**Background**

Chemists who purify compounds on preparative columns need a bench-top gantry liquid handler. One probe travels over racks that stand still, draws samples, injects them into the column line, is rinsed, and then the machine collects the fractions. We sell through laboratory dealers, who install and repair it. It is a premium product: accuracy and uptime matter more than the lowest cost. Volume is 200 a year.

**Goals**

- Seven racks with at least 600 places in all, for tubes of 13 × 100 mm and vials of 12 × 32 mm. Every place can be both sampled and filled.
- Sampling from tubes to within 10 mm of the surface they stand on.
- At least 20 mL/min of solvent through the probe, whose line holds 3 bar. Injection into a column line at up to 300 bar.
- At least 500 mm/s across the bed and 100 mm/s vertically.
- The tip returns to a place within 0.1 mm.
- The vertical axis takes 44 N at the probe holder, for an accessory probe that pierces septa.
- A dealer can change a drive or a circuit board without taking the frame apart.

**Constraints**

- At most 1,150 mm wide, 900 mm deep and 1,250 mm high, without hoses and mains plug. At most 90 kg with racks and modules.
- 230 V mains, 500 W at most.
- Sample and solvent lines are 1/16 and 1/8 inch tube.
- A spill of 1.5 litres under the racks is held, drains to a hose and stays out of the electrics.
- Between the moving gantry and any guard there is a finger gap of 25 mm, as in ISO 13854.
- A key on the machine and an outside contact each stop all motion.
- The maker assembles in house and has machining, sheet-metal and welding shops. Suppliers cast, mould, extrude, print, coat, and make circuit boards.

## Design

## What the bed asks of the axes

A rack of 6 × 16 places holds 96 tubes or vials, so seven hold 672. Columns are 16 mm apart and racks 116 mm, so the outer columns lie 6 × 116 + 5 × 16 = 776 mm apart. X gets 780 mm. The rows span 15 × 19.5 = 292.5 mm, but the rinse wells and the injection port stand behind the racks, so Y gets 450 mm. Z gets 175 mm.

Three load cases count: stopping at full speed, the arm's weight with the tower at its nose, and 44 N up the probe.

## One beam behind, no rail in front

| Choice | Taken | Alternative | Why it loses |
|---|---|---|---|
| Carrying the probe | arm cantilevered from a rear beam | bridge on front and rear rails | the front rail crosses the side where racks slide in |
| X drive | ball screw 12 × 25 | toothed belt | 0.1 mm at 50 N over runs of 0.8 and 0.9 m needs 500 / (1/800 + 1/900) ≈ 210 kN of belt stiffness: more than a light glass-cord belt has |
| Z drive | lead screw, 6 mm lead | rack and 20 mm pinion | 44 N × 10 mm = 0.44 N m, above the small motor's 0.42 N m holding torque |
| Rack pitch | 116 mm | 120 mm | the columns span 800 mm, so beam, screw and guard all grow |

The tower hangs on the arm's right side, which puts the probe 54 mm right of the arm. I set the arm 45 mm left of its carriage. The probe is then 9 mm right of the carriage, and the row of racks is also 9 mm off centre. The probe covers x = -381 to 399; the columns run from -379 to 397. The fraction spout has the same x and lies 15 mm behind the probe, so it reaches every place too.

## Forces on three slides

| Axis | Needed | Motor and transmission | Rated force |
|---|---|---|---|
| X | 8.7 kg × 3 m/s² = 26 N, plus friction and rotor | 1.2 N m, belt 30:20, lead 25 mm | 50 N at 600 mm/s |
| Y | 3.7 kg × 3 m/s² = 11 N, plus the same | 0.42 N m, belt 1:1, lead 30 mm | 24 N at 600 mm/s |
| Z | 44 N | 0.42 N m, direct, lead 6 mm | 53 N at 125 mm/s |

The moving masses are estimates.

The X screw turns at 600 / 25 = 24 rev/s, or 1,440 rpm. With a 10 mm core, simply supported over 824 mm, it whirls at about 1,780 rpm. A 10 mm lead would need 3,600 rpm, so the long lead is necessary.

With the tower at the nose, the arm's weight turns about 30 N m on the X rails. They are 104 mm apart: 30 / 0.104 = 290 N, shared by two blocks rated 5.4 kN each. Stiffness governs, not rail life. The arm is therefore an extrusion with a closed lower cell, which also houses the Y motor, under an open cell for rail and screw.

Each screw has a fixed pair of 696 bearings at its driven end and a floating one at the other. A magnetic scale reads X at the carriage; Y and Z use motor encoders.

## Probe, spout and spills

At the bottom of its stroke the tip is at z = 146 mm. The mats of the low racks are at 138.5 mm, which leaves 7.5 mm. Four racks stand on 48 mm risers, and there the controller must stop the tip earlier. The guide foot's underside is at 297 mm and the spout's tip at 295 mm, above the highest tubes at 286.5 mm.

The probe is a 1.3 mm stainless tube welded into a collar. The collar is the flat bottom of a 1/4-28 port, so a standard fitting seals on it.

The tray is one piece with no hole in its floor, which falls to an outlet at the rear. Its mean depth below the locator plate is about 6 mm: 842 × 414 × 6 = 2.1 litres, even with the outlet blocked. A gutter runs round the deck where the liquid modules stand, passing under the rear of the pump's housing, and their leads enter the deck through sealed sockets.

## Pieces and processes at 200 a year

| Pieces | Material | Process, and what it asks |
|---|---|---|
| X beam and its covers, Y arm, tower housing | 6063-T6 | extruded: constant section; rail seats of beam and arm milled |
| Carriages, bearing plates, tower bracket, Z spine | 6061-T6 | milled: bearing seats cut from a locating face or together with what they must align to |
| Uprights; deck, tray, locator plate; shield wings | 6061-T6 | milled or routed from plate |
| Rail of the front pane | 6061-T6 | sawn from flat bar, drilled and tapped |
| Chassis; drawer, ribs | DC01; DX51D | laser cut, folded |
| Rack pans, shelves, decks, risers | 5052-H32 | cut or punched, folded; folded sides stiffen pans, shelves and decks |
| Rack ends and backs | PP | routed from sheet |
| Rack handles, 1,400 a year | PP | moulded: cored from the back, with draft |
| Front cover | ABS | thermoformed: upright faces lean 1.5° |
| Front pane and left spacer of the shield | PC | routed, milled |
| Probe, holder, spout | 316 | drawn tube, turned bar |
| Guide insert; rinse wells | PTFE; PP | turned |

Motors, screws, rails, bearings, belts, pumps, valves, supply and connectors are bought. The metering pump gives 25 mL/min and the injection valve takes 345 bar.

## Leads that travel, and the stop circuit

A flat cable on edge rolls at R27.5 in a trough under the beam and serves the arm. The tower's leads and tubes arch through a link chain from the back of the beam. In the far left front corner its ends are √(785² + 268²) = 829 mm apart; the chain is about 916 mm long and must bend to R55 or tighter.

The stop key and the safety input each drop two relays in series that feed the three drivers, and two more that feed the pumps and the selector and fraction valves. Encoders stay powered, so position survives a stop.

## Build order and dealer repairs

Rails, carriage and X drive go onto the beam first, then the uprights, then the deck, and this lowers onto the chassis. Arm and tower are built on the bench. Dowels relocate the bearing plates, the arm and the tower's bracket.

The supply and five of the seven boards sit in a rear drawer held by three screws. With the front pane, left wing, spacer, belt, screw pulley and lock nut off, the X drive plate leaves with its motor through a 98 × 76 mm window in the upright. The Z drive sits on its own spine and slides out of the tower from below, once the tower is off the arm. The Y motor comes away with the arm's root, once the arm is off the carriage. The other two boards lie under the front cover and the tower's cap.

## Check against the brief

| Target | Verdict |
|---|---|
| 600 places, all sampled and filled | met: 672, with 2 mm of X travel to spare at each end |
| Within 10 mm of the tube's support | met in low racks: 7.5 mm; on risers the controller's limit decides, to be tested |
| 20 mL/min; 300 bar | the pump is rated 25 mL/min, but the pressure that the probe's line needs at 20 mL/min is to be worked out against its 3 bar, once the tube's bore is set; the injection valve is rated 345 bar, and its lines are steel, as clear plastic tube can't be trusted with 300 bar; sample loop and lines are to be tested |
| 3 bar in the probe line | to be tested |
| 500 and 100 mm/s | met: 600 and 125 mm/s |
| 0.1 mm return | to be tested |
| 44 N | met by the drive: 53 N; slide, clamp and arm under this load are to be tested |
| Dealer repairs | met: the frame stays together |
| 1,150 × 900 × 1,250 mm | met in width, 1,056 mm over screw heads, and depth, about 794 mm, which leaves 94 and 106 mm for the guard; height estimated at 1,110 to 1,130 mm, to be measured at the chain's crown |
| 90 kg | expected to be met: 84.42 kg specified, which leaves 5.58 kg for the guard, to be weighed with it; four feet are rated 27 kg each, but don't share the load evenly, so each one's load is to be weighed too |
| 500 W | expected to be met: (178 W auxiliaries and outputs + 28 W logic + 180 W at the drive fuse's rating) / 0.85 = 454 W; the efficiency is assumed and a fuse passes more for a while, so the draw is to be measured at the inlet |
| 1/16 and 1/8 inch lines | met: the bought fittings take both |
| 1.5 litre spill | volume met: 2.1 litres; but the locator plate's top is 1 mm above the tray's rim and only 2 mm from it at front and sides, so a fast spill may run over onto the deck: the rim must rise or the gap widen before release |
| 25 mm finger gap | met by the shield: 28 mm between the nose and the screw heads on the pane, 46 mm beside the nose, and 33.5 mm between the arm's root flange and the left wing, or 29.5 mm with the X buffer squeezed by 4 mm; a left spacer only as thick as the arm's set, 45 mm instead of 65 mm, would leave 13.5 mm. The guard to come must keep the gap too |
| Two ways to stop | provided in the circuit for the three axes, the pumps and the selector and fraction valves, to be tested; missed for the injection valve, which stays powered and stops only by the controller's command: what one halted halfway does to a line at 300 bar is to be worked out before the stop line may cut its supply too |

Weak spots that stay open or must be watched:

- The front pane is flexible: 10 N at its middle would bow it about 22 mm, which nearly closes the gap. An aluminium rail along its top edge, 12 mm high and 15 mm deep, cuts this to 10 × 1,042³ / (48 × 69,000 × 3,375) ≈ 1 mm, and the pane stands 30 mm from the nose. The wings are held only at the rear: in polycarbonate the two would sway about 50 mm under 10 N from the side. In aluminium the left one alone holds this to 10 × 679³ / (3 × 69,000 × 4,395) ≈ 3.4 mm. Solvents such as acetone craze the pane's polycarbonate, so a resistant sheet or coating must be chosen before release. The shield is also open on top, so a site that needs full guarding must use the safety input. Hands can reach under the probe, so a guard with a switch on that input must come with the machine; its form and size are to be worked out.
- The standard probe can't pierce. Over a free length of 130 mm it buckles at π² × 193,000 × 0.12 / 130² ≈ 14 N.
- Z has no brake. Friction and motor detent must hold the light slide, which is to be tested with the power off and the accessory probe fitted.
- If X runs into a buffer at full speed, the blow peaks near 8.7 × 0.6² / 0.004 = 780 N, to which screw, rotor and the motor's push add. With the tower at the nose this twists the arm's joint hard, which is to be tested.
- The chain has little spare length, least of all with the tower clamped 35 mm higher for its longer stroke. Its length and bend radius must be settled for that setting before it is ordered.

The model that follows doesn't yet have the guard, the injection valve on the stop line, a solvent-resistant pane, or the higher rim or wider gap at the tray. All four hold up release: the first three protect the people at the machine, and the last keeps a fast spill in the tray.

design.py (build123d, millimetres) builds the pieces and their assembly, and ends with product, the parts list, where each made piece names the folder of its shop programs. Its other words: bodies: what moves as one, the first standing still; joins: how the copies of a body hold; joints: a tree, each at 0 in the pose drawn; stops: copies that meet at the end of a range; couples: gears, screws, belts and cables; cables: drawn only; order: each copy with the way it comes from, and how far; show: about six seconds of the product at work; slings: cloth or cord fast to two bodies; yearly: how many are made in a year; spec: the ratings, loads, sizes and flows of such a product; drives: what moves each axis; tools: tool points with their payload; unit: two parts of one bought reducer or screw. Part 1 of 6:

FILE: design.py
"""Three-axis gantry liquid handler with seven racks, solvent pump and injection module."""
import functools
import math

from build123d import *

RIGHT, LEFT, BACK, FORE, UP, DOWN = (1, 0, 0), (-1, 0, 0), (0, 1, 0), (0, -1, 0), (0, 0, 1), (0, 0, -1)
CUT = Mode.SUBTRACT
STANDING = (Align.CENTER, Align.CENTER, Align.MIN)

# Fasteners, by thread
PITCH = {3: 0.5, 4: 0.7, 5: 0.8, 6: 1, 6.35: 0.907, 10: 1, 16: 1.5, 20: 1.5}  # 6.35 is the 1/4-28 fluid port
CLEAR = {3: 3.4, 4: 4.5, 5: 5.5, 6: 6.6}
HEAD_BORE = {3: 6.2, 4: 7.5, 5: 9.5, 6: 11}
CLINCH = {3: (4.2, 6.3, 1.5), 4: (5.4, 7.9, 2)}  # shank, body, height
SINK = 2.24  # ISO 10642 head over thread
DOWEL, SMALL_DOWEL, PRESS, SLIP = 4, 3, -0.03, 0.02
SHEET, STOUT, BEND_R = 1.5, 2.5, 1.5

# Base
HALF_W, FRONT_Y, REAR_Y = 444.5, -381, 381
FLOOR_Z, DECK_Z, DECK_T = 15, 106, 8
FLOOR_TOP, DECK_UNDER = FLOOR_Z + SHEET, DECK_Z - DECK_T
SEAM_Y, CREASE_Z = -300, 77
SLOPE = math.degrees(math.atan2(DECK_Z - CREASE_Z, SEAM_Y - FRONT_Y))
COVER_WALL, COVER_R = 3, 7
LEDGE_HALF, LEDGE_Y, LEDGE_Z = 430, SEAM_Y - 3.5, 101.3  # the deck's lip under the front cover
COVER_DRAFT = 1.5  # upright faces lean in to leave the tool
COVER_LEAN = math.tan(math.radians(COVER_DRAFT))
ON_SLOPE = Location((0, FRONT_Y, CREASE_Z), (SLOPE, 0, 0))
WINDOW, WINDOW_UP = (150, 21), 41
WINDOW_LEDGE, WINDOW_T, WINDOW_PLAY = 4, 1.5, 0.3  # the pane is bonded into a rebate, under the keypad's border
KEYPAD, KEY_X, ADHESIVE = (340, 44), 122, 0.1
TAIL_X = -150  # slot for the keypad's tail
COVER_BLOCKS, BLOCK_SCREW_Y = (-330, 0, 330), FRONT_Y + 11
FLANGE, FLANGE_HOLE, RIB_HALF = 22, 13, 420
RIBS_Y, RIB_SCREWS_X = (SEAM_Y + 2, 40), (-380, 0, 380)
RIB_WINDOWS_X = (-340, -170, 0, 170, 340)  # air and cables
RIB_SCREWS = [(x, y + FLANGE_HOLE) for y in RIBS_Y for x in RIB_SCREWS_X]
LIP_X = HALF_W - FLANGE_HOLE
SIDE_SCREWS = [(x, y) for x in (-LIP_X, LIP_X) for y in (-110, 190)]
FEET = [(x, y) for x in (-LIP_X, LIP_X) for y in (-235, 365)]  # a pillar over each takes the deck's weight
DRAWER_Y, DRAWER_Z, DRAWER_LIP = 72, FLOOR_TOP + 0.5, 12  # screwed up to the deck, it clears the floor by 0.5
DRAWER_SCREWS = [(x, REAR_Y - FLANGE_HOLE) for x in RIB_SCREWS_X]
HATCH_HALF, HATCH_Y = 400, 100  # the floor is open under the drawer
BAY_Z = (FLOOR_TOP + DECK_UNDER) / 2

# Electrics in the base
PSU_AT, PSU_SIZE = (-260, 220), (225, 124, 41)
PSU_SCREWS = [(x, y) for x in (-75, 75) for y in (-25, 25)]
INLET_X, INLET_CUT, INLET_SCREW = -90, (27.5, 47.5), 20  # IEC 60320 C14 with switch and fuse
FAN_X, FAN_S, FAN_T, FAN_P = -300, 60, 25, 50
DRAWER_EARTHS, CHASSIS_EARTH, DECK_EARTH = [(-40, 330), (-10, 300)], (-LIP_X, 270), (-404, 270)
TOOTHED_T, LUG_T = 0.5, 1.6
PCB_T, PCB_INSET, PCB_HOLE, STANDOFF_H = 1.6, 4, 3.2, 10
PCB_Z = DRAWER_Z + STANDOFF_H
BOARDS = {"Main board": ((170, 110), [(220, 200)]), "Driver board": ((110, 70), [(-75, 113), (45, 113), (362, 113)]),
          "Port board": ((190, 76), [(220, REAR_Y - 41)]), "Display board": ((70, 44), [(190, -334)])}
IN_DRAWER = ("Main board", "Driver board", "Port board")
DSUB_AT, PORT_WINDOW, PORT_SETBACK = (-66, 28.9), (180, 18), 20  # the port board's rear screws stand clear of the drawer's flange
SAFETY_PITCH, SAFETY_HEADER, SAFETY_NOSE, SAFETY_PLUG = 3.5, (15.4, 9.2, 7.2), (14, 6.6, 5.6), (14, 9.5, 11)  # pluggable terminal block of four poles: wide, deep, high
MIDDLE_POSTS = {"Main board": [(5, 37), (5, -33)], "Driver board": [(15, 31), (15, -31)]}  # under the rows of sockets
TOWER_PCB, TOWER_PCB_DROP, MOTOR_PLUG_AT, MOTOR_PLUG_WAY = (50, 36), 16, (-10.5, 0), (20, 8)  # a slot that passes the motor's plug, 16 x 5
SOCKETS = {  # middle of each socket on its board
    "Main board": {"supply": (-72, 36), "x power": (-72, -6), "y power": (-72, -21), "z power": (-72, -36), "x control": (-32, -44), "y control": (2, -44), "z control": (36, -44),
                   "display": (65, -44), "ports": (56, 44), "tower": (74, -14), "pump": (-22, 46), "selector": (-4, 46), "injector": (14, 46), "rinse": (74, 6), "fan": (74, 20)},
    "Driver board": {"power": (-48, -2), "control": (-5, -28), "motor": (-16, 29), "feedback": (33, 27), "scale": (49, 8)},
    "Port board": {"supply": (-72, -28), "main": (62, -29), "safety and analogue": (62, 33.1)},
    "Display board": {"main": (18, 14), "display": (-8, -14), "keypad": (-12, 14)},
    "Tower board": {"chain": (-2, 0), "leads": (20.5, -7)},
}
VFD, VFD_HOLES, VFD_DROP, VFD_POST = (182, 33.5), (175, 26.5), 16, 8
VFD_FOOT_Y, VFD_FOOT_X = -310, (-70, 70)

# Bed
TRAY_HALF, TRAY_Y, RIM_W, RIM_TOP = 433, (-288, 150), 12, 124
TRAY_IN_X, TRAY_IN_Y, TRAY_CORNER = TRAY_HALF - RIM_W, (TRAY_Y[0] + RIM_W, TRAY_Y[1] - RIM_W), 5.5
TRAY_LOW, TRAY_FALL, BED_BOSS_D = DECK_Z + 3.5, (1 / 150, 1 / 100), 16  # its floor falls from both sides and from the front to the outlet; bosses carry the locator plate
OUTLET_THREAD, OUTLET_TAPPED, OUTLET_DRILLED, OUTLET_BORE, OUTLET_SILL = 10, 8.5, 10, 6, 0.3  # M10 x 1; its sill lies under the floor's lowest point
TRAY_DRAIN = (-60, TRAY_Y[1], TRAY_LOW - OUTLET_SILL + OUTLET_BORE / 2)
RIM_SCREWS = [(s * (TRAY_HALF - RIM_W / 2), y) for s in (-1, 1) for y in (TRAY_Y[0] + RIM_W / 2, TRAY_Y[1] - RIM_W / 2)]
BED_Z, BED_T, BED_HALF, BED_Y = 125, 6, 419, (-274, 66)
BED_SCREWS = [(x, y) for x in (-400, -160, 140, 400) for y in (-220, 10)]

# Racks
RACK_L, RACK_H, END_T, RACK_Y = 340, 110, 5, -105
RACK_W, RACK_PITCH, RACK_MID = 115, 116, 9  # the racks stand close, so that all their columns lie within the probe's travel
RACK_X = [RACK_MID + k * RACK_PITCH for k in range(-3, 4)]
RAISED, SHALLOW, RISER_H = (2, 3, 4, 5), (2, 3), 48
RACK_IN, PIN_Y = RACK_L / 2 - SHEET - END_T, RACK_L / 2 - 16
PIN_D, PIN_H, PIN_SHANK, PIN_HOLE = 6, 6, 5, 6.4  # coned locating pins
FRONT_PIN, REAR_PIN = (20, -PIN_Y), (0, PIN_Y)  # one is off the middle, so a rack seats one way round only
FORK_MOUTH, FORK_H = 16, 7.5  # a rack slides onto its rear pin, and off it
RISER_T, RISER_SCREWS = 2, [(-30, -PIN_Y), (30, PIN_Y)]
COLUMNS, ROWS, COLUMN_PITCH, ROW_PITCH = 6, 16, 16, 19.5
TUBE_WINDOW, VIAL_WINDOW = (14, 16), (12.4, 12.4)  # a vial of 12 stands within 0.2 of its place
GRID_T, GRID_Z, GRID_SIDE_H = 2, (101, 85), 12
TONGUE_W, GROOVE, GROOVE_PLAY = RACK_W - 14, 2.5, 0.3  # a deck's front end lies in a groove; its rear end is folded down and screwed
PAN_H, PAN_SCREWS, SHELF_Z = 26, [(s * (RACK_W / 2 - 10), 9) for s in (-1, 1)], 52
FOLD, RELIEF, PAN_SIDE_H, SHELF_SIDE_H = SHEET + BEND_R, 1.5, 20, 12  # the folded sides
PAN_INSERT = (4, 4)  # heat-set brass insert M3: diameter and length
BACK_HOLES, BACK_SLOTS, BACK_SLOT = [(-44, 98), (0, 106), (44, 98)], [(-21, 95), (21, 95)], (10, 3)
HANDLE_W, HANDLE_OUT, HANDLE_Z, HANDLE_SCREW, HANDLE_BLEND, SCREW_EDGE = 65, 18, 70, 20, 1.5, 7
MAT_W, MAT_L, MAT_T, MAT_R = RACK_W - 12, 300, 12, 4  # tubes of 13 x 100 and vials of 12 x 32 stand 10.5 proud of their decks
PILOT = 2.3  # for tapping screws 2.9

# Gantry
SPAN, UPRIGHT_Y, TOP_Z, BOTTOM_Z = 412, 255, 565, 377  # SPAN: half the beam's length
UPRIGHT_MID, POCKET_X = (SPAN + HALF_W) / 2, 440
GUSSET_Z, GUSSET_Y = 229, 225
CROWN = [(UPRIGHT_Y, 535), (UPRIGHT_Y + 18, TOP_Z)]
OPENING, BEAM_COVER_T = (425, 530), 3
COVER_TIP_R = 0.5
BEAM_Z = (BOTTOM_Z + BEAM_COVER_T, TOP_Z - BEAM_COVER_T)
BEAM_BOLTS, BEAM_DOWELS = [(312, 406), (312, 550), (370, 392), (370, 550)], [(312, 538), (370, 404)]
TROUGH_Y, TROUGH_Z, TROUGH_WALL = 349, 399, 4  # under the beam, for the flexing cable
UPRIGHT_BOLTS, UPRIGHT_SUNK, UPRIGHT_DOWEL_Y, DOWEL_SLOT = (238, 280, 315, 367), 3.5, 297, (6, DOWEL + 0.04)
DUCT_Y, PLUG_WAY = 341, 22  # the hole passes a 10-way Micro-Fit plug
DUCT_COVER_Y, DUCT_COVER_Z = (259, 377), (122, BOTTOM_Z - 1)
DUCT_SCREWS = [(y, z) for y in (266, 370) for z in (131, 367)]
SERVICE_Y, SERVICE_Z = (278, 376), (440, 516)  # behind the wing's spacer; the X drive plate comes out through it with motor and bearings
BEAM_COVER_SCREWS = [(x, 358) for x in (-360, -120, 120, 360)]

# Rails: width, height, hole pitch, screw, sink or thread depth; blocks: width, length, top, hole pattern, thread, its depth
X_RAIL, X_BLOCK = (15, 12.5, 60, 4, 5.3), (34, 40, 24, (0, 26), 4, 6)
Y_RAIL, Y_BLOCK = (18, 6, 30, 3, 4.5), (30, 39.3, 12, (12, 21), 3, 3)
Z_RAIL, Z_BLOCK = (9, 6.5, 20, 3, 5), (20, 39.9, 10, (16, 15), 3, 3)
BEARING_BORE, BEARING_D, BEARING_W, SHOULDER_D, SEAT_D = 6, 15, 5, 13, 14.986  # bearing 696 in a seat 15 N7
FLOAT_D, WAVE_H = 15.01, 1  # the far bearing slides in a seat 15 H7, against a wave washer
RETAINER_T, RETAINER_SCREW = 2, 12
BIG_BUFFER, SMALL_BUFFER = (12, 14), (8, 10)  # diameter and height; an axis at full speed squeezes them by 4 at most
SENSOR_L, X_SENSOR_OUT = 22, 13
NEMA17, NEMA23 = (42.3, 40, 31, 22, 5, 24), (56.4, 56, 47.14, 38.1, 8, 21)  # side, length, bolt square, pilot, shaft, its length
ENCODER_T = 12
X_TEETH, X_BELT, Y_TEETH, Y_BELT = (20, 30), 183, 20, 126  # screw and motor pulleys; pitch lengths
X_TAKE_UP, Y_TAKE_UP = 2, 1.2  # the motors slide this far in their slots, to tighten the belts

# X axis
X_TRAVEL, X_LEAD, X_SCREW_D = 780, 25, 12
SEAT_Y, X_RAILS_Z, X_RAIL_L = 300, (417, 521), 878
X_SCREW_Y, X_SCREW_Z = 293, 478
X_MOTOR_Y = X_SCREW_Y + 53.8  # centres for the belt of 61 teeth
SCALE_Z, X_HOME = (447, 457), (-395, 441)
DRIVE_T, X_BEARING_X = 6, -SPAN + 8
END_STAND_OFF, END_PLATE_T = 8, 15
PLATE_SCREWS, PLATE_DOWELS = ([(y, X_SCREW_Z + s * 26) for s in (-1, 1)] for y in (307, 313.5))  # the dowels hold both bearings in line with the rails
PLATE_DOWEL_IN, NUT_FLOAT = 6, 0.15  # a ball nut is free by this much each way until its screws are tight
CHAIN_X, ANCHOR_Z, CHAIN_SCREW = 59, 535, 6
FLEX_T, FLEX_R, FLEX_L = 3.5, 27.5, 406  # the flat cable to the carriage stands on edge: thickness, rolling radius, both straight legs together
BEAM_MOUTH_X, CARRIAGE_MOUTH_X, FLEX_Y, FLEX_DROP = -25, -21, 288, 8  # where it leaves its end blocks; its bend rolls from x = -15 to 375
CLIP_L, CLIP_Y, CLIP_H, CLIP_FLANGE_T, CLIP_HOLES = 22, (-9, 3), 15.5, 4, [(-18, -18), (6, -18)]  # the end blocks, from their mouths
ARM_X, ARM_SET = 120, 45  # the arm is set left of its carriage, which runs behind the tower
CARRIAGE_X = ARM_X + ARM_SET
X_RANGE = (-X_TRAVEL // 2 - CARRIAGE_X, X_TRAVEL // 2 - CARRIAGE_X)
CARRIAGE_HALF, CARRIAGE_Y, CARRIAGE_Z, X_BLOCK_X = 44, (264, SEAT_Y - X_BLOCK[2]), (399, 539), 23
X_STOP_HALF = 36  # floors of the notches that meet the buffers; all else on the carriage is then 5 clear
X_BLOCK_SCREWS = [(s * X_BLOCK_X, z + k * X_BLOCK[3][1] / 2) for s in (-1, 1) for z in X_RAILS_Z for k in (-1, 1)]
HOUSING_X, HOUSING_HALF, X_NUT_D, X_NUT_SCREW = (-5, 17), 17, 22, 12
HOUSING_SCREWS = [(1, X_SCREW_Z + s * 13) for s in (-1, 1)]
KEY_RIB_H = 2  # the nut's housing is keyed between two ribs of the carriage, and the upper blocks lie against one of them
KEY_RIBS_Z = [(X_SCREW_Z - HOUSING_HALF - 2, X_SCREW_Z - HOUSING_HALF - SLIP), (X_SCREW_Z + HOUSING_HALF + SLIP, X_RAILS_Z[1] - X_BLOCK[0] / 2)]
READER_SCREWS = [(x, sum(SCALE_Z) / 2) for x in (-7, 7)]
FACE_HALF, FACE_Y, FACE_Z, NECK_HALF = 41, (241, 253), (425, 528), 17
NECK_SCREWS, NECK_DOWELS = [(x, z) for x in (-11, 11) for z in (437, 518)], [(0, 437), (0, 518)]
NECK_LEFT, NECK_RIGHT = NECK_SCREWS[:2], NECK_SCREWS[2:]
HARNESS_X, HARNESS_Z, HARNESS_CORNER = -10, 474, -21.6
PLUG_X, LEAD_GROOVE = ARM_SET + HARNESS_X, (9, 6)  # the arm's leads run to their plug in a groove of the front plate: wide, deep
CONNECTOR, CONNECTOR_COLLAR, CONNECTOR_OUT = (8, 19), 25, 17  # where the arm unplugs from the carriage
GROOVE_W, GROOVE_PATH = 4.5, [(-33, CARRIAGE_Z[0]), (-33, 440), (HARNESS_X, 463)]  # the lead to it is laid in from the front

# Y axis, across from the middle of the arm
Y_RANGE, Y_LEAD, Y_SCREW_D = (-404, 46), 30, 10
ARM_HALF, ARM_Y, ARM_Z = 27, (-321, 217), (429, 521)
ARM_PORTS = [(x, z) for x in (-ARM_HALF + 4, ARM_HALF - 4) for z in (ARM_Z[0] + 4, ARM_Z[1] - 4)]
ARM_WEB, Y_SEAT_X, Y_SCREW_X, Y_SCREW_Z = (476.5, 479.5), -16, 11, 496
Y_MOTOR_Z = Y_SCREW_Z - math.sqrt(((Y_BELT - 2 * Y_TEETH) / 2) ** 2 - Y_SCREW_X ** 2)
ROOT_WALL, ROOT_FLANGE = 5, 6
ROOT_SCREWS, ROOT_DOWELS = [(-34, z) for z in (433, 518)], [(-34, 470), (34, 500)]
LONG_ROOT_SCREWS = [(ARM_SET + x, z) for x, z in NECK_LEFT]  # through flange and neck into the carriage
ARM_DOWELS, ROOT_PLUG_AT, ROOT_PLUG_WAY, ROOT_PLUG_ROOM = [(-21.5, 489), (-21.5, 509)], (-21.75, 467), (20, 6.5), 30
JACK_AT, BELT_WINDOW_AT = (2, ARM_Y[1] - 20), (ARM_Y[1] + 11, 464)  # to tighten the belt, and to see it
Y_STOP_X, Y_BUFFER_Z, Y_HOME_X, Y_HOME_Z = 0.5, 484, 1, 511
NOSE_T, NOSE_INSET, CAP_T, CAP_OVER = 7, 0.4, 3.5, 1.5
NOSE_Y = ARM_Y[0] - NOSE_T - 4.5 - CAP_T
CAP_SCREWS = (-14, 14)
Y_CARRIAGE_Y, Y_CARRIAGE_HALF, Y_BLOCK_Y, PILLAR_HALF, Y_NUT_D, Y_NUT_SCREW = 127, 34, 19.75, 10.5, 18, 12
Y_SHOULDER_H = 1.5  # the rail lies on a shoulder of the arm, and a shoulder of the carriage on the blocks
Y_PLATE_X = (Y_SEAT_X + Y_BLOCK[2], 1.5)
Y_BLOCK_SCREWS = [(Y_CARRIAGE_Y + s * Y_BLOCK_Y + a * Y_BLOCK[3][0] / 2, Y_SCREW_Z + b * Y_BLOCK[3][1] / 2) for s in (-1, 1) for a in (-1, 1) for b in (-1, 1)]
BRACKET_X, BRACKET_Z, JAW_H = (29, 38), (460, 520), 24
BRACKET_SCREWS = [(Y_CARRIAGE_Y + a, Y_SCREW_Z + b) for a in (-5.5, 5.5) for b in (-9, 9)]
BRACKET_DOWELS = [(Y_CARRIAGE_Y, Y_SCREW_Z + b) for b in (-12, 12)]  # they set the tower upright

# Z axis, about the middle of the tower
Z_UP, Z_LEAD, Z_SCREW_D = 25, 6, 8
Z_STROKES, Z_SETTING = (210, 175, 125), 1  # the stop pin's holes: 210 needs the tower clamped 35 higher; 125 leaves it where it is, and stops the tip above the mats of tube racks on risers
Z_RANGE = (Z_UP - Z_STROKES[Z_SETTING], Z_UP)
TOWER_HALF, TOWER_WALL, TOWER_CHAMFER, TOWER_Z = 30, 3, 4, (310, 755)
DOVETAIL_HALF, DOVETAIL_H = 23, 4
TOWER_X, TOWER_Y = ARM_X + BRACKET_X[1] + DOVETAIL_H + TOWER_HALF, 135
TOWER_PORTS = [(x, y) for x in (-23.5, 23.5) for y in (-23.5, 23.5)]
SLOT_X, SLOT_W, SLOT_R, SLOT_Z = -10.5, 13, 3.5, (370, 628)
HEIGHT_STOP = (16, BRACKET_Z[1] + 3.5)  # a screw whose head stands on the bracket: the tower can be raised, but its foot stays 7 above wells and port
Z_RAIL_X, Z_SEAT_Y, Z_RAIL_Z, Z_RAIL_L = -9, 23, 498, 260
SPINE_HALF, SPINE_Y, SPINE_WEB_X, SPINE_SUNK = 19.3, (17, TOWER_HALF - TOWER_WALL), 5, 1.8  # carries the whole Z drive, and slides into the tower with it
SPINE_SCREWS, SPINE_FEET = [(12, z) for z in (400, 510, 620)], [(x, sum(SPINE_Y) / 2) for x in (-10, 10)]
Z_RIB_X, Z_RIB_H = (Z_RAIL_X + Z_RAIL[0] / 2, Z_RAIL_X + Z_RAIL[0] / 2 + 3), 1  # the rail lies against it and the drive head is keyed on it
HEAD_Z, HEAD_SCREWS, HEAD_KEY_PLAY = (631, 682), [(x, z) for x in (-9, 9) for z in (646, 672)], 0.05
SLIDE_X, SLIDE_Y, SLIDE_Z, Z_BLOCK_Z = (-22, 13.5), (-18, Z_SEAT_Y - Z_BLOCK[2]), (560, 596), 576
Z_BLOCK_SCREWS = [(Z_RAIL_X + a * Z_BLOCK[3][1] / 2, Z_BLOCK_Z + b * Z_BLOCK[3][0] / 2) for a in (-1, 1) for b in (-1, 1)]
Z_NUT_D, Z_NUT_SCREW = 12, 9.5
STOP_Y, STOP_D, STOP_SPIGOT = -16, 3.2, 2.4
STOP_Z = [SLIDE_Z[0] + Z_UP - stroke - STOP_D / 2 for stroke in Z_STROKES]
STRIP_X, STRIP_Y, STRIP_SCREWS_Z = (TOWER_HALF, 44), (-24, 6), (345, 715)
STRIP_MID, STRIP_HOLES_Z, LEVEL_LEAD_Z, VALVE_LEAD_Z, Z_HOME_Z = sum(STRIP_Y) / 2, (522, 647), 604, 462, 616
ISOLATOR_X, ISOLATOR_Y, ISOLATOR_Z, ISOLATOR_SCREWS_Z = (-24, 1), (-55, -33), (552, 595), (563, 585)
LEVEL_Z, CONTACT_OUT, TRIMMER_AT, STRIP_SCREW_Y, STRIP_RIB, STRIP_T = 570, 2, (9, 742), -1, 1.5, 2
LEAD_HOLE, LEAD_WAY, LEAD_WAY_Y, LEAD_WAY_Z = 6, 14, -11.5, 744  # holes for grommets; the larger passes the leads' plug
PROBE_AT, PROBE_L, PROBE_D, PROBE_BORE = (-18, -48), 269, 1.3, 0.8
HOLDER_D, HOLDER_L, HOLDER_STUD, PORT_DEEP = 10, 40, 15, 8  # a 1/4-28 flat-bottom port is this deep to its sealing face
COLLAR_D, COLLAR_SHANK, COLLAR_SOCKET, COLLAR_BORE = 5, (3.4, 7), (1.35, 5), 1.15
COLLAR_TOP = ISOLATOR_Z[1] - PORT_DEEP
COLLAR_H = COLLAR_TOP - ISOLATOR_Z[0] - HOLDER_STUD
COLLAR_L = COLLAR_H + COLLAR_SHANK[1]
PROBE_TOP = COLLAR_TOP - COLLAR_L + COLLAR_SOCKET[1]  # at the top of the stroke the tip is still 4 deep in its guide
FOOT_T, GUIDE_T, TOWER_CAP_T = 8, 5, 10
FOOT_Z, CAP_TOP = TOWER_Z[0] - FOOT_T, TOWER_Z[1] + TOWER_CAP_T
GUIDE_SCREWS = [(-28, -57), (-8, -57), (-12, -22), (10, -22)]
INSERT_HEAD, INSERT_NECK, INSERT_FLANGE, INSERT_RELIEF = (24, 15), 12, (18, 3), (4, 13)
VALVE_AT, VALVE_D, VALVE_H, VALVE_PORT_H, VALVE_SCREW = (24, -46), 26, 76, 26, 8
SPOUT_AT = (PROBE_AT[0], PROBE_AT[1] + 15)  # the drops fall behind the probe, and so reach every column that it does
SPOUT_D, SPOUT_BORE, SPOUT_R, SPOUT_LEGS, SPOUT_GRIP = 1.6, 1, 3.2, (6, 2.5), 0.05  # 1/16 inch tube; straight in the valve and at the tip
SPOUT_GROOVE, SPOUT_WAY = (2, 1.8), 7  # it lies in a groove of the guide foot, wide and deep, and bends in the valve's mouth and in a hole
SPOUT_RUN, SPOUT_Z = math.dist(VALVE_AT, SPOUT_AT), FOOT_Z - SPOUT_GROOVE[1] + SPOUT_D / 2
VALVE_SEAMS = (19, 44, 50)  # between base and port body, and at the coil's collar
GLAND_X, GLAND_H, GLAND_THREAD, GUSSET_FACE_Y = -7, 48, 20, 16  # the connector on the cap
TOP_BRACKET_SCREWS, RELIEF_X, RELIEF_SCREWS_Y, CLIP_SCREWS_Y = [(-10, 25), (10, 25)], 26, (-8, 8), (-6, 6)
TOWER_PCB_SCREWS = [(-19, -13), (19, 13)]

# Cable chain
CHAIN_W, CHAIN_T, CHAIN_PITCH, ANCHOR_T = 22, 16, 20, 8
CHAIN_REAR_Y = REAR_Y + ANCHOR_T + CHAIN_T / 2
CHAIN_PIN_Z = CAP_TOP + GLAND_H + 10
CHAIN_PATH = [(CHAIN_X, CHAIN_REAR_Y, ANCHOR_Z + 30), (61, 397, 686), (66, 394, 849), (72, 384, 969), (84, 361, 1046), (105, 319, 1084), (131, 268, 1088),
              (157, 218, 1056), (174, 172, 992), (182, 148, 915), (TOWER_X + GLAND_X, TOWER_Y + GUSSET_FACE_Y - CHAIN_T / 2, CHAIN_PIN_Z + 10)]

# Shield
FINGER_GAP = 25  # between the arm's nose and the pane
PANE_ROOM = 5  # the pane stands this much further off, for its bow under a hand and its screws' heads
SHIELD_Y, SHIELD_Z, SHIELD_RIGHT, PANE_T, WING_T = NOSE_Y - FINGER_GAP - PANE_ROOM, (416, 519), 532, 8, 8
WING_OUT = ARM_SET + 20  # a clear spacer holds the left wing out, where the arm overruns the base, and keeps the finger gap beside its root
SHIELD_LEFT = -HALF_W - WING_OUT - WING_T
PANE_RAIL = (12, 15)  # high, deep
PANE_RAIL_SCREWS = [(x, SHIELD_Z[1] - PANE_RAIL[0] / 2) for x in (-480, -240, 0, 240, 480)]
WING_Z, WING_STEP = (403, 536), (185, 245)
WING_SCREWS = [(y, z) for y in (313, 369) for z in (420, 527)]
SHOE_T, OUTRIGGER_Y, OUTRIGGER_SCREWS_Z = 10, (268, 280), (418, 472.5, 527)
CORNER_X, CORNER_SCREWS_Z, CORNER_W, CORNER_T = (SHIELD_LEFT + WING_T / 2, SHIELD_RIGHT - WING_T / 2), (430, 505), 10, 4

# Liquid modules
CHEEK_T = 6
PUMP_X, PUMP_Y, PUMP_TOP, PUMP_R, PUMP_AT, PUMP_D, PUMP_H = (-340, -234), (188, 360), 246, 32, (-263, 245), 38, 61
SELECTOR_AT = (sum(PUMP_X) / 2, 140)
INJECTOR_X, INJECTOR_Y, INJECTOR_TOP, INJECTOR_R, INJECTOR_AT, PORT_Y = (243, 340), (172, 330), 284, 12, (290, 250), 131
VALVE_BOLT, ROTARY_D = 26, 40
HOOD_SCREWS_Z, HOOD_FOOT, HOOD_FOOT_HOLE, HOOD_FOOT_IN = (131, 185), 14, 8.5, 20  # the modules are screwed down from above
PUMP_NOTCH_Y, LEAD_NOTCH = 320, (8, 9)  # a lead goes in under a cheek
LAMPS_X, LAMP_D, LAMP_RISE = (-268, -248), 4, 30  # on the pump's shoulder, so many degrees up it
LOOP_AT, LOOP_R, LOOP_TURNS, LOOP_TUBE = (378, 232, 322), 35, 4, 1.6
WELLS_X, WELL_Y, WELL_TOP, STAND_T = (TOWER_X + PROBE_AT[0], 214), TOWER_Y + PROBE_AT[1], 290, 3
WELL_COLLAR, WELL_D, WELL_L, DRAIN_DROP = (28, 20), 18, 100, 11  # the collar holds the overflow
WELL_THREAD, WELL_THREAD_L, WELL_NUT = 20, 14, (26, 6)  # a nut under the shelf clamps each well
STAND_Y = TRAY_Y[1] + 9  # it stands on the deck behind the tray
STAND_SCREWS = [(x, STAND_Y + 15) for x in WELLS_X]
RINSE_AT, RINSE_SCREW = (20, 290), 34
WIDE_TUBE, RINSE_HOSE, DRAIN_HOSE = 3.2, 7, 11  # FEP of 1/8 inch, bore 1.6, for the solvent and the fraction valve's waste; silicone 4 x 7; hose 8 x 11
DUCT_WAYS = [(s * UPRIGHT_MID, DUCT_Y) for s in (-1, 1)]  # the deck's only open holes; the uprights stand on them
DECK_SOCKETS, SOCKET_THREAD, SOCKET_H = [(-215, 300), (-185, 300), (sum(INJECTOR_X) / 2, 353), (RINSE_AT[0], 353)], 16, 44  # pump, selector, injector, rinse; sealed
GUTTER_HALF, GUTTER_Y, GUTTER_W, GUTTER_DEEP, GUTTER_R = 392, (155, 337), 8, 3, 12  # rings the modules and drains at the rear corner, away from fan, inlet and ports


# ---- Features that the pieces share

def facing(at, way, turn=0):
    """A place whose z points along way."""
    across = RIGHT if not way[0] else BACK
    return Location(Plane(at, x_dir=across, z_dir=way)) * Rot(0, 0, turn)


def at_x(x, spots):
    return [(x, y, z) for y, z in spots]


def at_y(y, spots):
    return [(x, y, z) for x, z in spots]


def at_z(z, spots):
    return [(x, y, z) for x, y in spots]


def square(a, b, pitch, other=None):
    """Four spots about (a, b)."""
    return [(a + i * pitch / 2, b + k * (other or pitch) / 2) for i in (-1, 1) for k in (-1, 1)]


def row(middle, length, pitch):
    """A rail's screws, as many as it has room for, or one fewer at a pitch over 50."""
    count = int((length - 12) // pitch) + 1 - (pitch > 50)
    return [middle + (k - (count - 1) / 2) * pitch for k in range(count)]


def both(half):
    return -half, half


def block(x, y, z, mode=Mode.ADD):
    with Locations((sum(x) / 2, sum(y) / 2, sum(z) / 2)):
        Box(abs(x[1] - x[0]), abs(y[1] - y[0]), abs(z[1] - z[0]), mode=mode)


def patch(a, b, radius=0, mode=Mode.ADD):
    """A rectangle between two spans, in the open sketch."""
    with Locations((sum(a) / 2, sum(b) / 2)):
        size = abs(a[1] - a[0]), abs(b[1] - b[0])
        RectangleRounded(*size, radius, mode=mode) if radius else Rectangle(*size, mode=mode)


def rods(spots, way, d, length, mode=Mode.ADD):
    with Locations(*[facing(p, way) for p in spots]):
        Cylinder(d / 2, length, align=STANDING, mode=mode)


def holes(spots, way, d, depth):
    rods(spots, way, d, depth, CUT)


def lead_in(spots, way, d, mouth):
    with Locations(*[facing(p, way) for p in spots]):
        Cone(mouth / 2, d / 2, (mouth - d) / 2, align=STANDING, mode=CUT)


def tapped(spots, way, d, depth, blind=True):
    holes(spots, way, d, depth)
    if blind:
        holes(spots, way, round(d - PITCH[d], 1), depth + 2 * PITCH[d])


def dowel_holes(spots, way, depth, fit=SLIP, d=DOWEL):
    """Blind and reamed for a dowel; the drilled hole runs on below the reamer."""
    holes(spots, way, d + fit, depth)
    holes(spots, way, round(d + fit - 0.15, 1), depth + 0.5)


def drilled(spots, way, d, depth):
    """Ends in the drill's point."""
    holes(spots, way, d, depth)
    with Locations(*[facing(p, way) * Pos(0, 0, depth) for p in spots]):
        Cone(d / 2, 0, d / 2 / math.tan(math.radians(59)), align=STANDING, mode=CUT)


def countersunk(spots, way, d, depth):
    holes(spots, way, CLEAR[d], depth)
    lead_in(spots, way, CLEAR[d], SINK * d)


def counterbored(spots, way, d, depth, sunk):
    holes(spots, way, CLEAR[d], depth)
    holes(spots, way, HEAD_BORE[d], sunk)


def bearing_seat(at, way, rows, depth):
    """Seat for a fixed pair of 696 bearings, or for one that floats; with a lead-in and a shoulder."""
    d, deep = (SEAT_D, 2 * BEARING_W) if rows == 2 else (FLOAT_D, BEARING_W + WAVE_H)
    holes([at], way, d, deep)
    holes([at], way, SHOULDER_D, depth)
    lead_in([at], way, d, BEARING_D + 0.8)


def across_x(x):
    return Plane.YZ.offset(x)


def across_y(y):
    """Sketch in x and z; it extrudes toward the front."""
    return Plane.XZ.offset(-y)


def band(points, t=SHEET, radii=BEND_R):
    """Section of a folded sheet or even wall: points run along its outside, which has the metal on its left; radii are the inner ones."""
    corners = [Vector(p) for p in points]
    ways = [(b - a).normalized() for a, b in zip(corners, corners[1:])]
    lefts = [Vector(-w.Y, w.X) for w in ways]
    sides = []
    for shift in (0, t):
        edges, here = [], corners[0] + lefts[0] * shift
        for k, corner in enumerate(corners[1:-1]):
            turn = math.atan2(ways[k].cross(ways[k + 1]).Z, ways[k].dot(ways[k + 1]))
            r = (radii[k] if isinstance(radii, tuple) else radii) + t * (turn > 0)
            run = r * math.tan(abs(turn) / 2)
            start, end = corner - ways[k] * run + lefts[k] * shift, corner + ways[k + 1] * run + lefts[k + 1] * shift
            edges += [Edge.make_line(here, start), Edge.make_tangent_arc(start, ways[k], end)]
            here = end
        sides.append([*edges, Edge.make_line(here, corners[-1] + lefts[-1] * shift)])
    ends = [Edge.make_line(p, p + left * t) for p, left in ((corners[0], lefts[0]), (corners[-1], lefts[-1]))]
    face = Face(Wire([*sides[0], *sides[1], *ends]))
    return face if face.normal_at().Z > 0 else -face


def round_off(sketch, spots, radius):
    fillet([v for v in sketch.vertices() if any(math.hypot(v.X - a, v.Y - b) < 0.01 for a, b in spots)], radius)


def board_holes(name):
    (w, d), setback = BOARDS[name][0], PORT_SETBACK * (name == "Port board")
    return square(0, -setback / 2, w - 2 * PCB_INSET, d - 2 * PCB_INSET - setback) + MIDDLE_POSTS.get(name, [])


def board_screws(*names):
    return [(x + a, y + b) for name in names for x, y in BOARDS[name][1] for a, b in board_holes(name)]


# ---- Base

def make_chassis():
    """Floor and side walls in one folded pan."""
    lip = HALF_W - FLANGE
    with BuildPart() as chassis:
        with BuildSketch(across_y(REAR_Y)):
            add(band([(-lip, DECK_UNDER), (-HALF_W, DECK_UNDER), (-HALF_W, FLOOR_Z), (HALF_W, FLOOR_Z), (HALF_W, DECK_UNDER), (lip, DECK_UNDER)]))
        extrude(amount=REAR_Y - SEAM_Y)
        with BuildSketch(Plane.XY.offset(FLOOR_Z)):  # the floor runs on under the front cover
            patch(both(HALF_W - 4), (FRONT_Y + 4, SEAM_Y + 20), 5)
        extrude(amount=SHEET)
        holes(at_z(FLOOR_Z, RIB_SCREWS), UP, CLEAR[4], SHEET)
        holes(at_z(FLOOR_Z, FEET), UP, CLEAR[6], SHEET)
        holes(at_z(FLOOR_Z, [CHASSIS_EARTH]), UP, 4, SHEET)
        holes(at_z(FLOOR_Z, board_screws("Display board")), UP, CLINCH[3][0], SHEET)
        holes(at_z(FLOOR_Z, [(x, BLOCK_SCREW_Y) for x in COVER_BLOCKS] + [(x, VFD_FOOT_Y) for x in VFD_FOOT_X]), UP, CLEAR[3], SHEET)
        holes(at_z(DECK_UNDER, SIDE_SCREWS), DOWN, CLINCH[4][0], SHEET)
        with BuildSketch(Plane.XY.offset(DECK_UNDER)):  # notches for the harnesses that climb the uprights
            patch(both(SPAN + 25), (DUCT_Y - 12, DUCT_Y + 12), 4)
        extrude(amount=-SHEET, mode=CUT)
        with BuildSketch(Plane.XY.offset(FLOOR_Z)):  # the drawer's bay and the air inlet
            patch(both(HATCH_HALF), (HATCH_Y, REAR_Y + 20), 10)
            with Locations((0, -120)), GridLocations(16, 0, 12, 1):
                SlotOverall(80, 5, rotation=90)
        extrude(amount=SHEET, mode=CUT)
    return chassis.part


def make_cross_rib():  # its web stands at y = 0
    with BuildPart() as rib:
        with BuildSketch(Plane.YZ):
            add(band([(FLANGE, DECK_UNDER), (0, DECK_UNDER), (0, FLOOR_TOP), (FLANGE, FLOOR_TOP)]))
        extrude(amount=RIB_HALF, both=True)
        holes([(x, FLANGE_HOLE, FLOOR_Z) for x in RIB_SCREWS_X], UP, CLINCH[4][0], DECK_Z)
        with BuildSketch(across_y(SHEET)):
            with Locations(*[(x, BAY_Z) for x in RIB_WINDOWS_X]):
                SlotOverall(110, 44)
        extrude(amount=SHEET, mode=CUT)
    return rib.part


SUPPLY_SCREWS = [(PSU_AT[0] + x, PSU_AT[1] + y) for x, y in PSU_SCREWS]
INLET_SCREWS = [(INLET_X + x, BAY_Z) for x in both(INLET_SCREW)]


def make_electronics_drawer():
    """Rear panel and floor in one: with three screws out, it slides back on the chassis' ledges with the supply and the boards."""
    port_x, clear = BOARDS["Port board"][1][0][0], SHEET + BEND_R + 1
    with BuildPart() as drawer:
        with BuildSketch(Plane.YZ):
            add(band([(DRAWER_Y, DRAWER_Z + DRAWER_LIP), (DRAWER_Y, DRAWER_Z), (REAR_Y, DRAWER_Z), (REAR_Y, DECK_UNDER), (REAR_Y - FLANGE, DECK_UNDER)]))
        extrude(amount=RIB_HALF, both=True)
        block(both(HALF_W - SHEET - 0.5), (REAR_Y - SHEET, REAR_Y), (DRAWER_Z + clear, DECK_UNDER - clear))  # ears close the corners
        with BuildSketch(across_y(REAR_Y)):
            with Locations((INLET_X, BAY_Z)):
                RectangleRounded(*INLET_CUT, 1.5)
            with Locations((port_x, PCB_Z + PCB_T + PORT_WINDOW[1] / 2 - 1)):
                RectangleRounded(*PORT_WINDOW, 2)
            for k in range(-3, 4):  # fan grille
                with Locations((FAN_X + 8 * k, BAY_Z)):
                    SlotOverall(2 * round(math.sqrt(28 ** 2 - (8 * k) ** 2)), 5, rotation=90)
        extrude(amount=SHEET, mode=CUT)
        holes(at_y(REAR_Y, INLET_SCREWS), FORE, CLINCH[3][0], SHEET)
        holes(at_y(REAR_Y, square(FAN_X, BAY_Z, FAN_P)), FORE, CLEAR[4], SHEET)
        holes(at_z(DECK_UNDER, DRAWER_SCREWS), DOWN, CLINCH[4][0], SHEET)
        holes(at_z(DRAWER_Z, SUPPLY_SCREWS), UP, CLEAR[4], SHEET)
        holes(at_z(DRAWER_Z, DRAWER_EARTHS), UP, 4, SHEET)
        holes(at_z(DRAWER_Z, board_screws(*IN_DRAWER)), UP, CLINCH[3][0], SHEET)
    return drawer.part


PUMP_CHEEKS = (PUMP_X[0] + CHEEK_T / 2 + 1, PUMP_X[1] - CHEEK_T / 2 - 1)
INJECTOR_CHEEKS = (INJECTOR_Y[0] + CHEEK_T / 2 + 1, INJECTOR_Y[1] - CHEEK_T / 2 - 1)
PUMP_FEET = [(x, y) for x in (PUMP_X[0] + HOOD_FOOT_IN, PUMP_X[1] - HOOD_FOOT_IN) for y in (PUMP_Y[0] - HOOD_FOOT_HOLE, PUMP_Y[1] + HOOD_FOOT_HOLE)]
INJECTOR_FEET = [(x, y) for y in (INJECTOR_Y[0] + HOOD_FOOT_IN, INJECTOR_Y[1] - HOOD_FOOT_IN) for x in (INJECTOR_X[0] - HOOD_FOOT_HOLE, INJECTOR_X[1] + HOOD_FOOT_HOLE)]
RINSE_SCREWS = [(RINSE_AT[0] + s * RINSE_SCREW, RINSE_AT[1]) for s in (-1, 1)]
UPRIGHT_SCREWS = [(x, y) for x in both(UPRIGHT_MID) for y in UPRIGHT_BOLTS]
UPRIGHT_PINS = [(x, UPRIGHT_DOWEL_Y) for x in both(UPRIGHT_MID)]


def make_deck():
    """The screws inside the gutter are set in thread sealant."""
    with BuildPart() as deck:
        block(both(HALF_W), (SEAM_Y, REAR_Y), (DECK_UNDER, DECK_Z))
        with BuildSketch(Plane.XY.offset(DECK_UNDER)):
            Polygon((-LEDGE_HALF, SEAM_Y), (20 - LEDGE_HALF, LEDGE_Y), (LEDGE_HALF - 20, LEDGE_Y), (LEDGE_HALF, SEAM_Y), align=None)
        extrude(amount=LEDGE_Z - DECK_UNDER)
        with BuildSketch(Plane.XY.offset(DECK_Z)):
            for out, mode in ((GUTTER_W / 2, Mode.ADD), (-GUTTER_W / 2, CUT)):
                patch(both(GUTTER_HALF + out), (GUTTER_Y[0] - out, GUTTER_Y[1] + out), GUTTER_R + out, mode)
            patch((-GUTTER_HALF - GUTTER_W / 2, -GUTTER_HALF + GUTTER_W / 2), (GUTTER_Y[1] - GUTTER_R, REAR_Y))
        extrude(amount=-GUTTER_DEEP, mode=CUT)
        countersunk(at_z(DECK_Z, RIB_SCREWS + SIDE_SCREWS + DRAWER_SCREWS), DOWN, 4, DECK_T)
        counterbored(at_z(DECK_UNDER, UPRIGHT_SCREWS), UP, 6, DECK_T, UPRIGHT_SUNK)
        holes(at_z(DECK_Z, UPRIGHT_PINS[:1]), DOWN, DOWEL + SLIP, DECK_T)
        with BuildSketch(Plane.XY.offset(DECK_Z)):  # the right upright's dowel is free along the beam
            with Locations(UPRIGHT_PINS[1]):
                SlotOverall(*DOWEL_SLOT)
        extrude(amount=-DECK_T, mode=CUT)
        tapped(at_z(DECK_Z, RIM_SCREWS + STAND_SCREWS + RINSE_SCREWS + PUMP_FEET + INJECTOR_FEET + [DECK_EARTH]), DOWN, 4, DECK_T, blind=False)
        tapped(at_z(DECK_Z, DECK_SOCKETS), DOWN, SOCKET_THREAD, DECK_T, blind=False)
        holes(at_z(DECK_Z, DUCT_WAYS), DOWN, PLUG_WAY, DECK_T)
    return deck.part


@functools.cache
def nose(inset):
    """The front cover's form, shrunk by inset, and run on downward and backward."""
    low, far, high = FLOOR_Z - 10, SEAM_Y + 20, DECK_Z + 30
    half = lambda z: HALF_W - inset - (z - FLOOR_Z) * COVER_LEAN
    face = lambda z: FRONT_Y + inset + (z - FLOOR_Z) * COVER_LEAN
    with BuildPart() as form:
        with BuildSketch(Plane.YZ):
            Polygon((face(low), low), (far, low), (far, high), (face(high), high), align=None)
        extrude(amount=HALF_W + 5, both=True)
        with BuildSketch(Plane.XZ):
            Polygon((-half(low), low), (half(low), low), (half(high), high), (-half(high), high), align=None)
        extrude(amount=-FRONT_Y + 5, mode=Mode.INTERSECT)
        split(bisect_by=Plane(ON_SLOPE).offset(-inset), keep=Keep.BOTTOM)
        fillet([e for e in form.edges() if e.center().Z > low + 1 and e.center().Y < far - 1], COVER_R - inset)
    return form.part


REBATE = [size + 2 * (WINDOW_LEDGE + WINDOW_PLAY) for size in WINDOW]

def make_front_cover():
    with BuildPart() as cover:
        add(nose(0))
        add(nose(COVER_WALL), mode=CUT)
        block(both(HALF_W + 5), (FRONT_Y - 5, SEAM_Y - 0.5), (FLOOR_Z, DECK_Z + 5), Mode.INTERSECT)
        with BuildSketch(Plane(ON_SLOPE)):
            with Locations((0, WINDOW_UP)):
                RectangleRounded(*WINDOW, 2.2)
            with Locations((TAIL_X, WINDOW_UP)):
                SlotOverall(16, 5, rotation=90)
        extrude(amount=-COVER_WALL - 1, mode=CUT)
        with BuildSketch(Plane(ON_SLOPE)):
            with Locations((0, WINDOW_UP)):
                RectangleRounded(*REBATE, 2.2)
        extrude(amount=-WINDOW_T, mode=CUT)
    return cover.part


def make_cover_block():  # glued inside the front wall
    face = lambda z: FRONT_Y + COVER_WALL + (z - FLOOR_Z) * COVER_LEAN
    with BuildPart() as part:
        with BuildSketch(Plane.YZ):
            Polygon((face(FLOOR_TOP), FLOOR_TOP), (FRONT_Y + 19, FLOOR_TOP), (FRONT_Y + 19, FLOOR_TOP + 8), (FRONT_Y + 15, FLOOR_TOP + 30), (face(FLOOR_TOP + 30), FLOOR_TOP + 30), align=None)
        extrude(amount=10, both=True)
        holes([(0, BLOCK_SCREW_Y, FLOOR_TOP)], UP, PILOT, 10)
    return part.part


def make_display_window():
    with BuildPart() as pane:
        with BuildSketch():
            RectangleRounded(*[size + 2 * WINDOW_LEDGE for size in WINDOW], 2)
        extrude(amount=-WINDOW_T)
    return pane.part


VFD_PLATE = ON_SLOPE * Pos(0, WINDOW_UP, -VFD_DROP - VFD_POST)  # underside of the bracket's sloping flange


def make_display_bracket():
    high, low = [(VFD_PLATE * Pos(0, s, SHEET)).position for s in (20, -24)]
    with BuildPart() as bracket:
        with BuildSketch(Plane.YZ):
            add(band([(high.Y, high.Z), (low.Y, low.Z), (low.Y, FLOOR_TOP), (VFD_FOOT_Y + 7, FLOOR_TOP)]))
        extrude(amount=VFD[0] / 2 + 4, both=True)
        with Locations(*[VFD_PLATE * Pos(x, y, 0) for x, y in square(0, 0, *VFD_HOLES)]):
            Cylinder(CLINCH[3][0] / 2, SHEET, align=STANDING, mode=CUT)
        holes([(x, VFD_FOOT_Y, FLOOR_TOP) for x in VFD_FOOT_X], UP, CLINCH[3][0], SHEET)
    return bracket.part


# ---- Bed

def tray_floor(x, y):
    return TRAY_LOW + abs(x - TRAY_DRAIN[0]) * TRAY_FALL[0] + (TRAY_IN_Y[1] - y) * TRAY_FALL[1]


def make_tray():
    """One piece, with no seam and no hole in its floor; it lifts out with the locator plate on it."""
    with BuildPart() as basin:
        with BuildSketch(Plane.XY.offset(DECK_Z)):
            patch(both(TRAY_IN_X), TRAY_IN_Y, TRAY_CORNER)
        extrude(amount=RIM_TOP - DECK_Z)
        for fall in both(TRAY_FALL[0]):
            split(bisect_by=Plane((TRAY_DRAIN[0], TRAY_IN_Y[1], TRAY_LOW), z_dir=(fall, TRAY_FALL[1], 1)))
    with BuildPart() as tray:
        with BuildSketch(Plane.XY.offset(DECK_Z)):
            patch(both(TRAY_HALF), TRAY_Y, 2)
        extrude(amount=RIM_TOP - DECK_Z)
        add(basin.part, mode=CUT)
        rods(at_z(DECK_Z, BED_SCREWS), UP, BED_BOSS_D, BED_Z - BED_T - DECK_Z)
        tapped(at_z(BED_Z - BED_T, BED_SCREWS), DOWN, 5, 7.5)
        countersunk(at_z(RIM_TOP, RIM_SCREWS), DOWN, 4, RIM_TOP - DECK_Z)
        tapped([TRAY_DRAIN], FORE, OUTLET_THREAD, OUTLET_TAPPED, blind=False)
        drilled([TRAY_DRAIN], FORE, OUTLET_THREAD - PITCH[OUTLET_THREAD], OUTLET_DRILLED)
        drilled([TRAY_DRAIN], FORE, OUTLET_BORE, RIM_W + 1)
    return tray.part


RACK_PINS = [(x + a, RACK_Y + b) for x in RACK_X for a, b in (FRONT_PIN, REAR_PIN)]
RISER_FEET = [(RACK_X[k] + a, RACK_Y + b) for k in RAISED for a, b in RISER_SCREWS]


def make_locator_plate():
    with BuildPart() as plate:
        with BuildSketch(Plane.XY.offset(BED_Z)):
            patch(both(BED_HALF), BED_Y, 4)
        extrude(amount=-BED_T)
        countersunk(at_z(BED_Z, BED_SCREWS), DOWN, 5, BED_T)
        holes(at_z(BED_Z, RACK_PINS), DOWN, DOWEL + PRESS, BED_T)
        tapped(at_z(BED_Z, RISER_FEET), DOWN, 4, BED_T, blind=False)
    return plate.part


# ---- Racks, about the middle of their underside

def tube_windows(size, z):
    with Locations((0, 0, z)), GridLocations(COLUMN_PITCH, ROW_PITCH, COLUMNS, ROWS):
        Box(*size, GRID_T, align=STANDING, mode=CUT)


HANDLE_SCREWS = [(x, HANDLE_Z) for x in both(HANDLE_SCREW)]


def end_plate():
    """Its inner face lies at y = 0."""
    with BuildPart() as end:
        with BuildSketch(Plane.XZ):
            patch(both(RACK_W / 2), (FOLD, RACK_H), 1.5)
        extrude(amount=END_T)
        holes(at_y(0, PAN_SCREWS), FORE, PAN_INSERT[0], END_T)
        holes(at_y(0, HANDLE_SCREWS), FORE, CLEAR[3], END_T)
    return end.part


def make_rack_end():
    with BuildPart() as end:
        add(end_plate())
        with BuildSketch(Plane.XZ):  # a groove for either height of deck
            with Locations(*[(0, z + GRID_T / 2) for z in GRID_Z]):
                SlotOverall(TONGUE_W + GRID_T + 2 * GROOVE_PLAY, GRID_T + GROOVE_PLAY)
        extrude(amount=GROOVE, mode=CUT)
    return end.part


def make_rack_back():
    with BuildPart() as back:
        add(end_plate())
        with BuildSketch(Plane.XZ):
            patch(both(FORK_MOUTH / 2 + 2), both(FORK_H), 3.2)  # passes over the rear pin
            with Locations(*BACK_SLOTS):
                SlotOverall(*BACK_SLOT)
        extrude(amount=END_T, mode=CUT)
        holes(at_y(0, BACK_HOLES), FORE, CLEAR[3], END_T)
    return back.part


def make_rack_handle():
    """Arched grip with four finger hollows, cored from its back."""
    def outline(shrink):
        w, top, low = HANDLE_W / 2 - shrink, 6.5 - shrink, shrink - 5.5
        sag = lambda x: -3 * (2 * x / HANDLE_W) ** 2
        with BuildSketch() as section:
            with BuildLine():
                ThreePointArc((-w, top + sag(w)), (0, top), (w, top + sag(w)))
                for s in (-1, 1):
                    Line((s * w, top + sag(w)), (s * w, low + sag(w)))
                for a, b in zip((-w, -w / 2, 0, w / 2), (-w / 2, 0, w / 2, w)):
                    ThreePointArc((a, low + sag(a)), ((a + b) / 2, low + sag((a + b) / 2) + 1.2), (b, low + sag(b)))
            make_face()
        return section.sketch.face()

    with BuildPart() as handle:
        loft([Plane.XZ * outline(0), Plane.XZ.offset(HANDLE_OUT) * outline(0.6)], ruled=True)
        fillet(handle.faces().sort_by(Axis.Y)[0].edges(), HANDLE_BLEND)
        with BuildSketch(Plane.XZ):
            for x, z, length in ((0, 0.8, 34), (-26.5, -1.2, 7), (26.5, -1.2, 7)):
                with Locations((x, z)):
                    RectangleRounded(length, 5.5, 1)
        extrude(amount=HANDLE_OUT - 3, taper=1, mode=CUT)
        with Locations(*[facing((x, 0, 0), FORE) for x in both(HANDLE_SCREW)]):
            Cone(PILOT / 2 + 0.05, PILOT / 2 - 0.1, HANDLE_OUT - 3, align=STANDING, mode=CUT)
    return handle.part


def folded_pan(ends, sides, floor, end_top, side_h):
    """Both ends and both sides are folded up, with a relief at each corner; the sides make it a beam."""
    half = RACK_W / 2 - 1
    with BuildPart() as pan:
        with BuildSketch(Plane.YZ):
            add(band([(ends[0], end_top), (ends[0], floor), (ends[1], floor), (ends[1], end_top)]))
        extrude(amount=half - FOLD - RELIEF, both=True)
        with BuildSketch(across_y(sides[1])):
            add(band([(-half, floor + side_h), (-half, floor), (half, floor), (half, floor + side_h)]))
        extrude(amount=sides[1] - sides[0])
    return pan.part


def make_rack_pan():
    """Its ends lap outside the rack's end plates."""
    end, (x, y) = RACK_L / 2, REAR_PIN
    with BuildPart() as pan:
        add(folded_pan(both(end), both(RACK_IN - 0.5), 0, PAN_H, PAN_SIDE_H))
        for s in (-1, 1):
            block(both(RACK_W / 2 - 1), (s * (end - SHEET), s * end), (FOLD + RELIEF, PAN_H))
        holes(at_y(-end, PAN_SCREWS), BACK, CLEAR[3], RACK_L)
        holes(at_z(0, [FRONT_PIN, REAR_PIN]), UP, PIN_HOLE, SHEET)
        with BuildSketch():  # the rear hole opens into a fork with a V mouth
            jaw = [(PIN_HOLE / 2, y), (PIN_HOLE / 2, y + PIN_D / 2), (FORK_MOUTH / 2, end - FOLD - 1), (FORK_MOUTH / 2, end)]
            Polygon(*[(x + a, b) for a, b in jaw], *[(x - a, b) for a, b in jaw[::-1]], align=None)
        extrude(amount=FORK_H, mode=CUT)
    return pan.part


def make_rack_mat():
    with BuildPart() as mat:
        with BuildSketch(Plane.XY.offset(SHEET)):
            RectangleRounded(MAT_W, MAT_L, MAT_R)
        extrude(amount=MAT_T)
    return mat.part


SHELF_Y = (-RACK_IN, RACK_IN - GRID_T)  # the deck's rear end hangs between shelf and back


def make_vial_shelf():
    """Closed: the vials stand on it, on their mat."""
    with BuildPart() as shelf:
        add(folded_pan(SHELF_Y, (SHELF_Y[0] + FOLD + RELIEF, SHELF_Y[1] - FOLD - RELIEF), SHELF_Z, HANDLE_Z + SCREW_EDGE, SHELF_SIDE_H))
        holes(at_y(SHELF_Y[0], HANDLE_SCREWS), BACK, CLEAR[3], SHEET)
        holes(at_y(SHELF_Y[1], HANDLE_SCREWS), FORE, CLINCH[3][0], SHEET)
    return shelf.part


def make_rack_shelf():
    with BuildPart() as shelf:
        add(make_vial_shelf())
        tube_windows(TUBE_WINDOW, SHELF_Z)
    return shelf.part


def rack_deck(window, z):
    """Both sides are folded down and make it a beam; the rear end is folded down to the shelf's screws."""
    half, top, sides = RACK_W / 2 - 1, z + GRID_T, (0.5 - RACK_IN, RACK_IN - 3 * GRID_T)
    with BuildPart() as deck:
        with BuildSketch(Plane.YZ):
            add(band([(RACK_IN, HANDLE_Z - SCREW_EDGE), (RACK_IN, top), (GROOVE_PLAY - GROOVE - RACK_IN, top)], GRID_T, GRID_T))
        extrude(amount=TONGUE_W / 2, both=True)
        with BuildSketch(across_y(sides[1])):
            add(band([(half, top - GRID_SIDE_H), (half, top), (-half, top), (-half, top - GRID_SIDE_H)], GRID_T, GRID_T))
        extrude(amount=sides[1] - sides[0])
        tube_windows(window, z)
        holes(at_y(RACK_IN, HANDLE_SCREWS), FORE, CLEAR[3], GRID_T)
    return deck.part


def make_tube_deck():
    return rack_deck(TUBE_WINDOW, GRID_Z[0])


def make_vial_deck():
    return rack_deck(VIAL_WINDOW, GRID_Z[1])


def make_riser():
    end, toe = RACK_L / 2 - 1, PIN_Y - 9
    with BuildPart() as riser:
        with BuildSketch(Plane.YZ):
            add(band([(toe, 0), (end, 0), (end, RISER_H), (-end, RISER_H), (-end, 0), (-toe, 0)], RISER_T, RISER_T))
        extrude(amount=RACK_W / 2 - 1, both=True)
        holes(at_z(0, [FRONT_PIN]), UP, PIN_HOLE, RISER_T)
        with BuildSketch():  # slots take up the tolerance of four bends
            with Locations(REAR_PIN):
                SlotCenterToCenter(2, PIN_HOLE, rotation=90)
            with Locations(*RISER_SCREWS):
                SlotCenterToCenter(2, CLEAR[4], rotation=90)
        extrude(amount=RISER_T, mode=CUT)
        holes(at_z(RISER_H, RISER_SCREWS), DOWN, 8.5, RISER_T)  # way for the screws and their key
        holes(at_z(RISER_H, [FRONT_PIN, REAR_PIN]), DOWN, DOWEL + PRESS, RISER_T)
    return riser.part
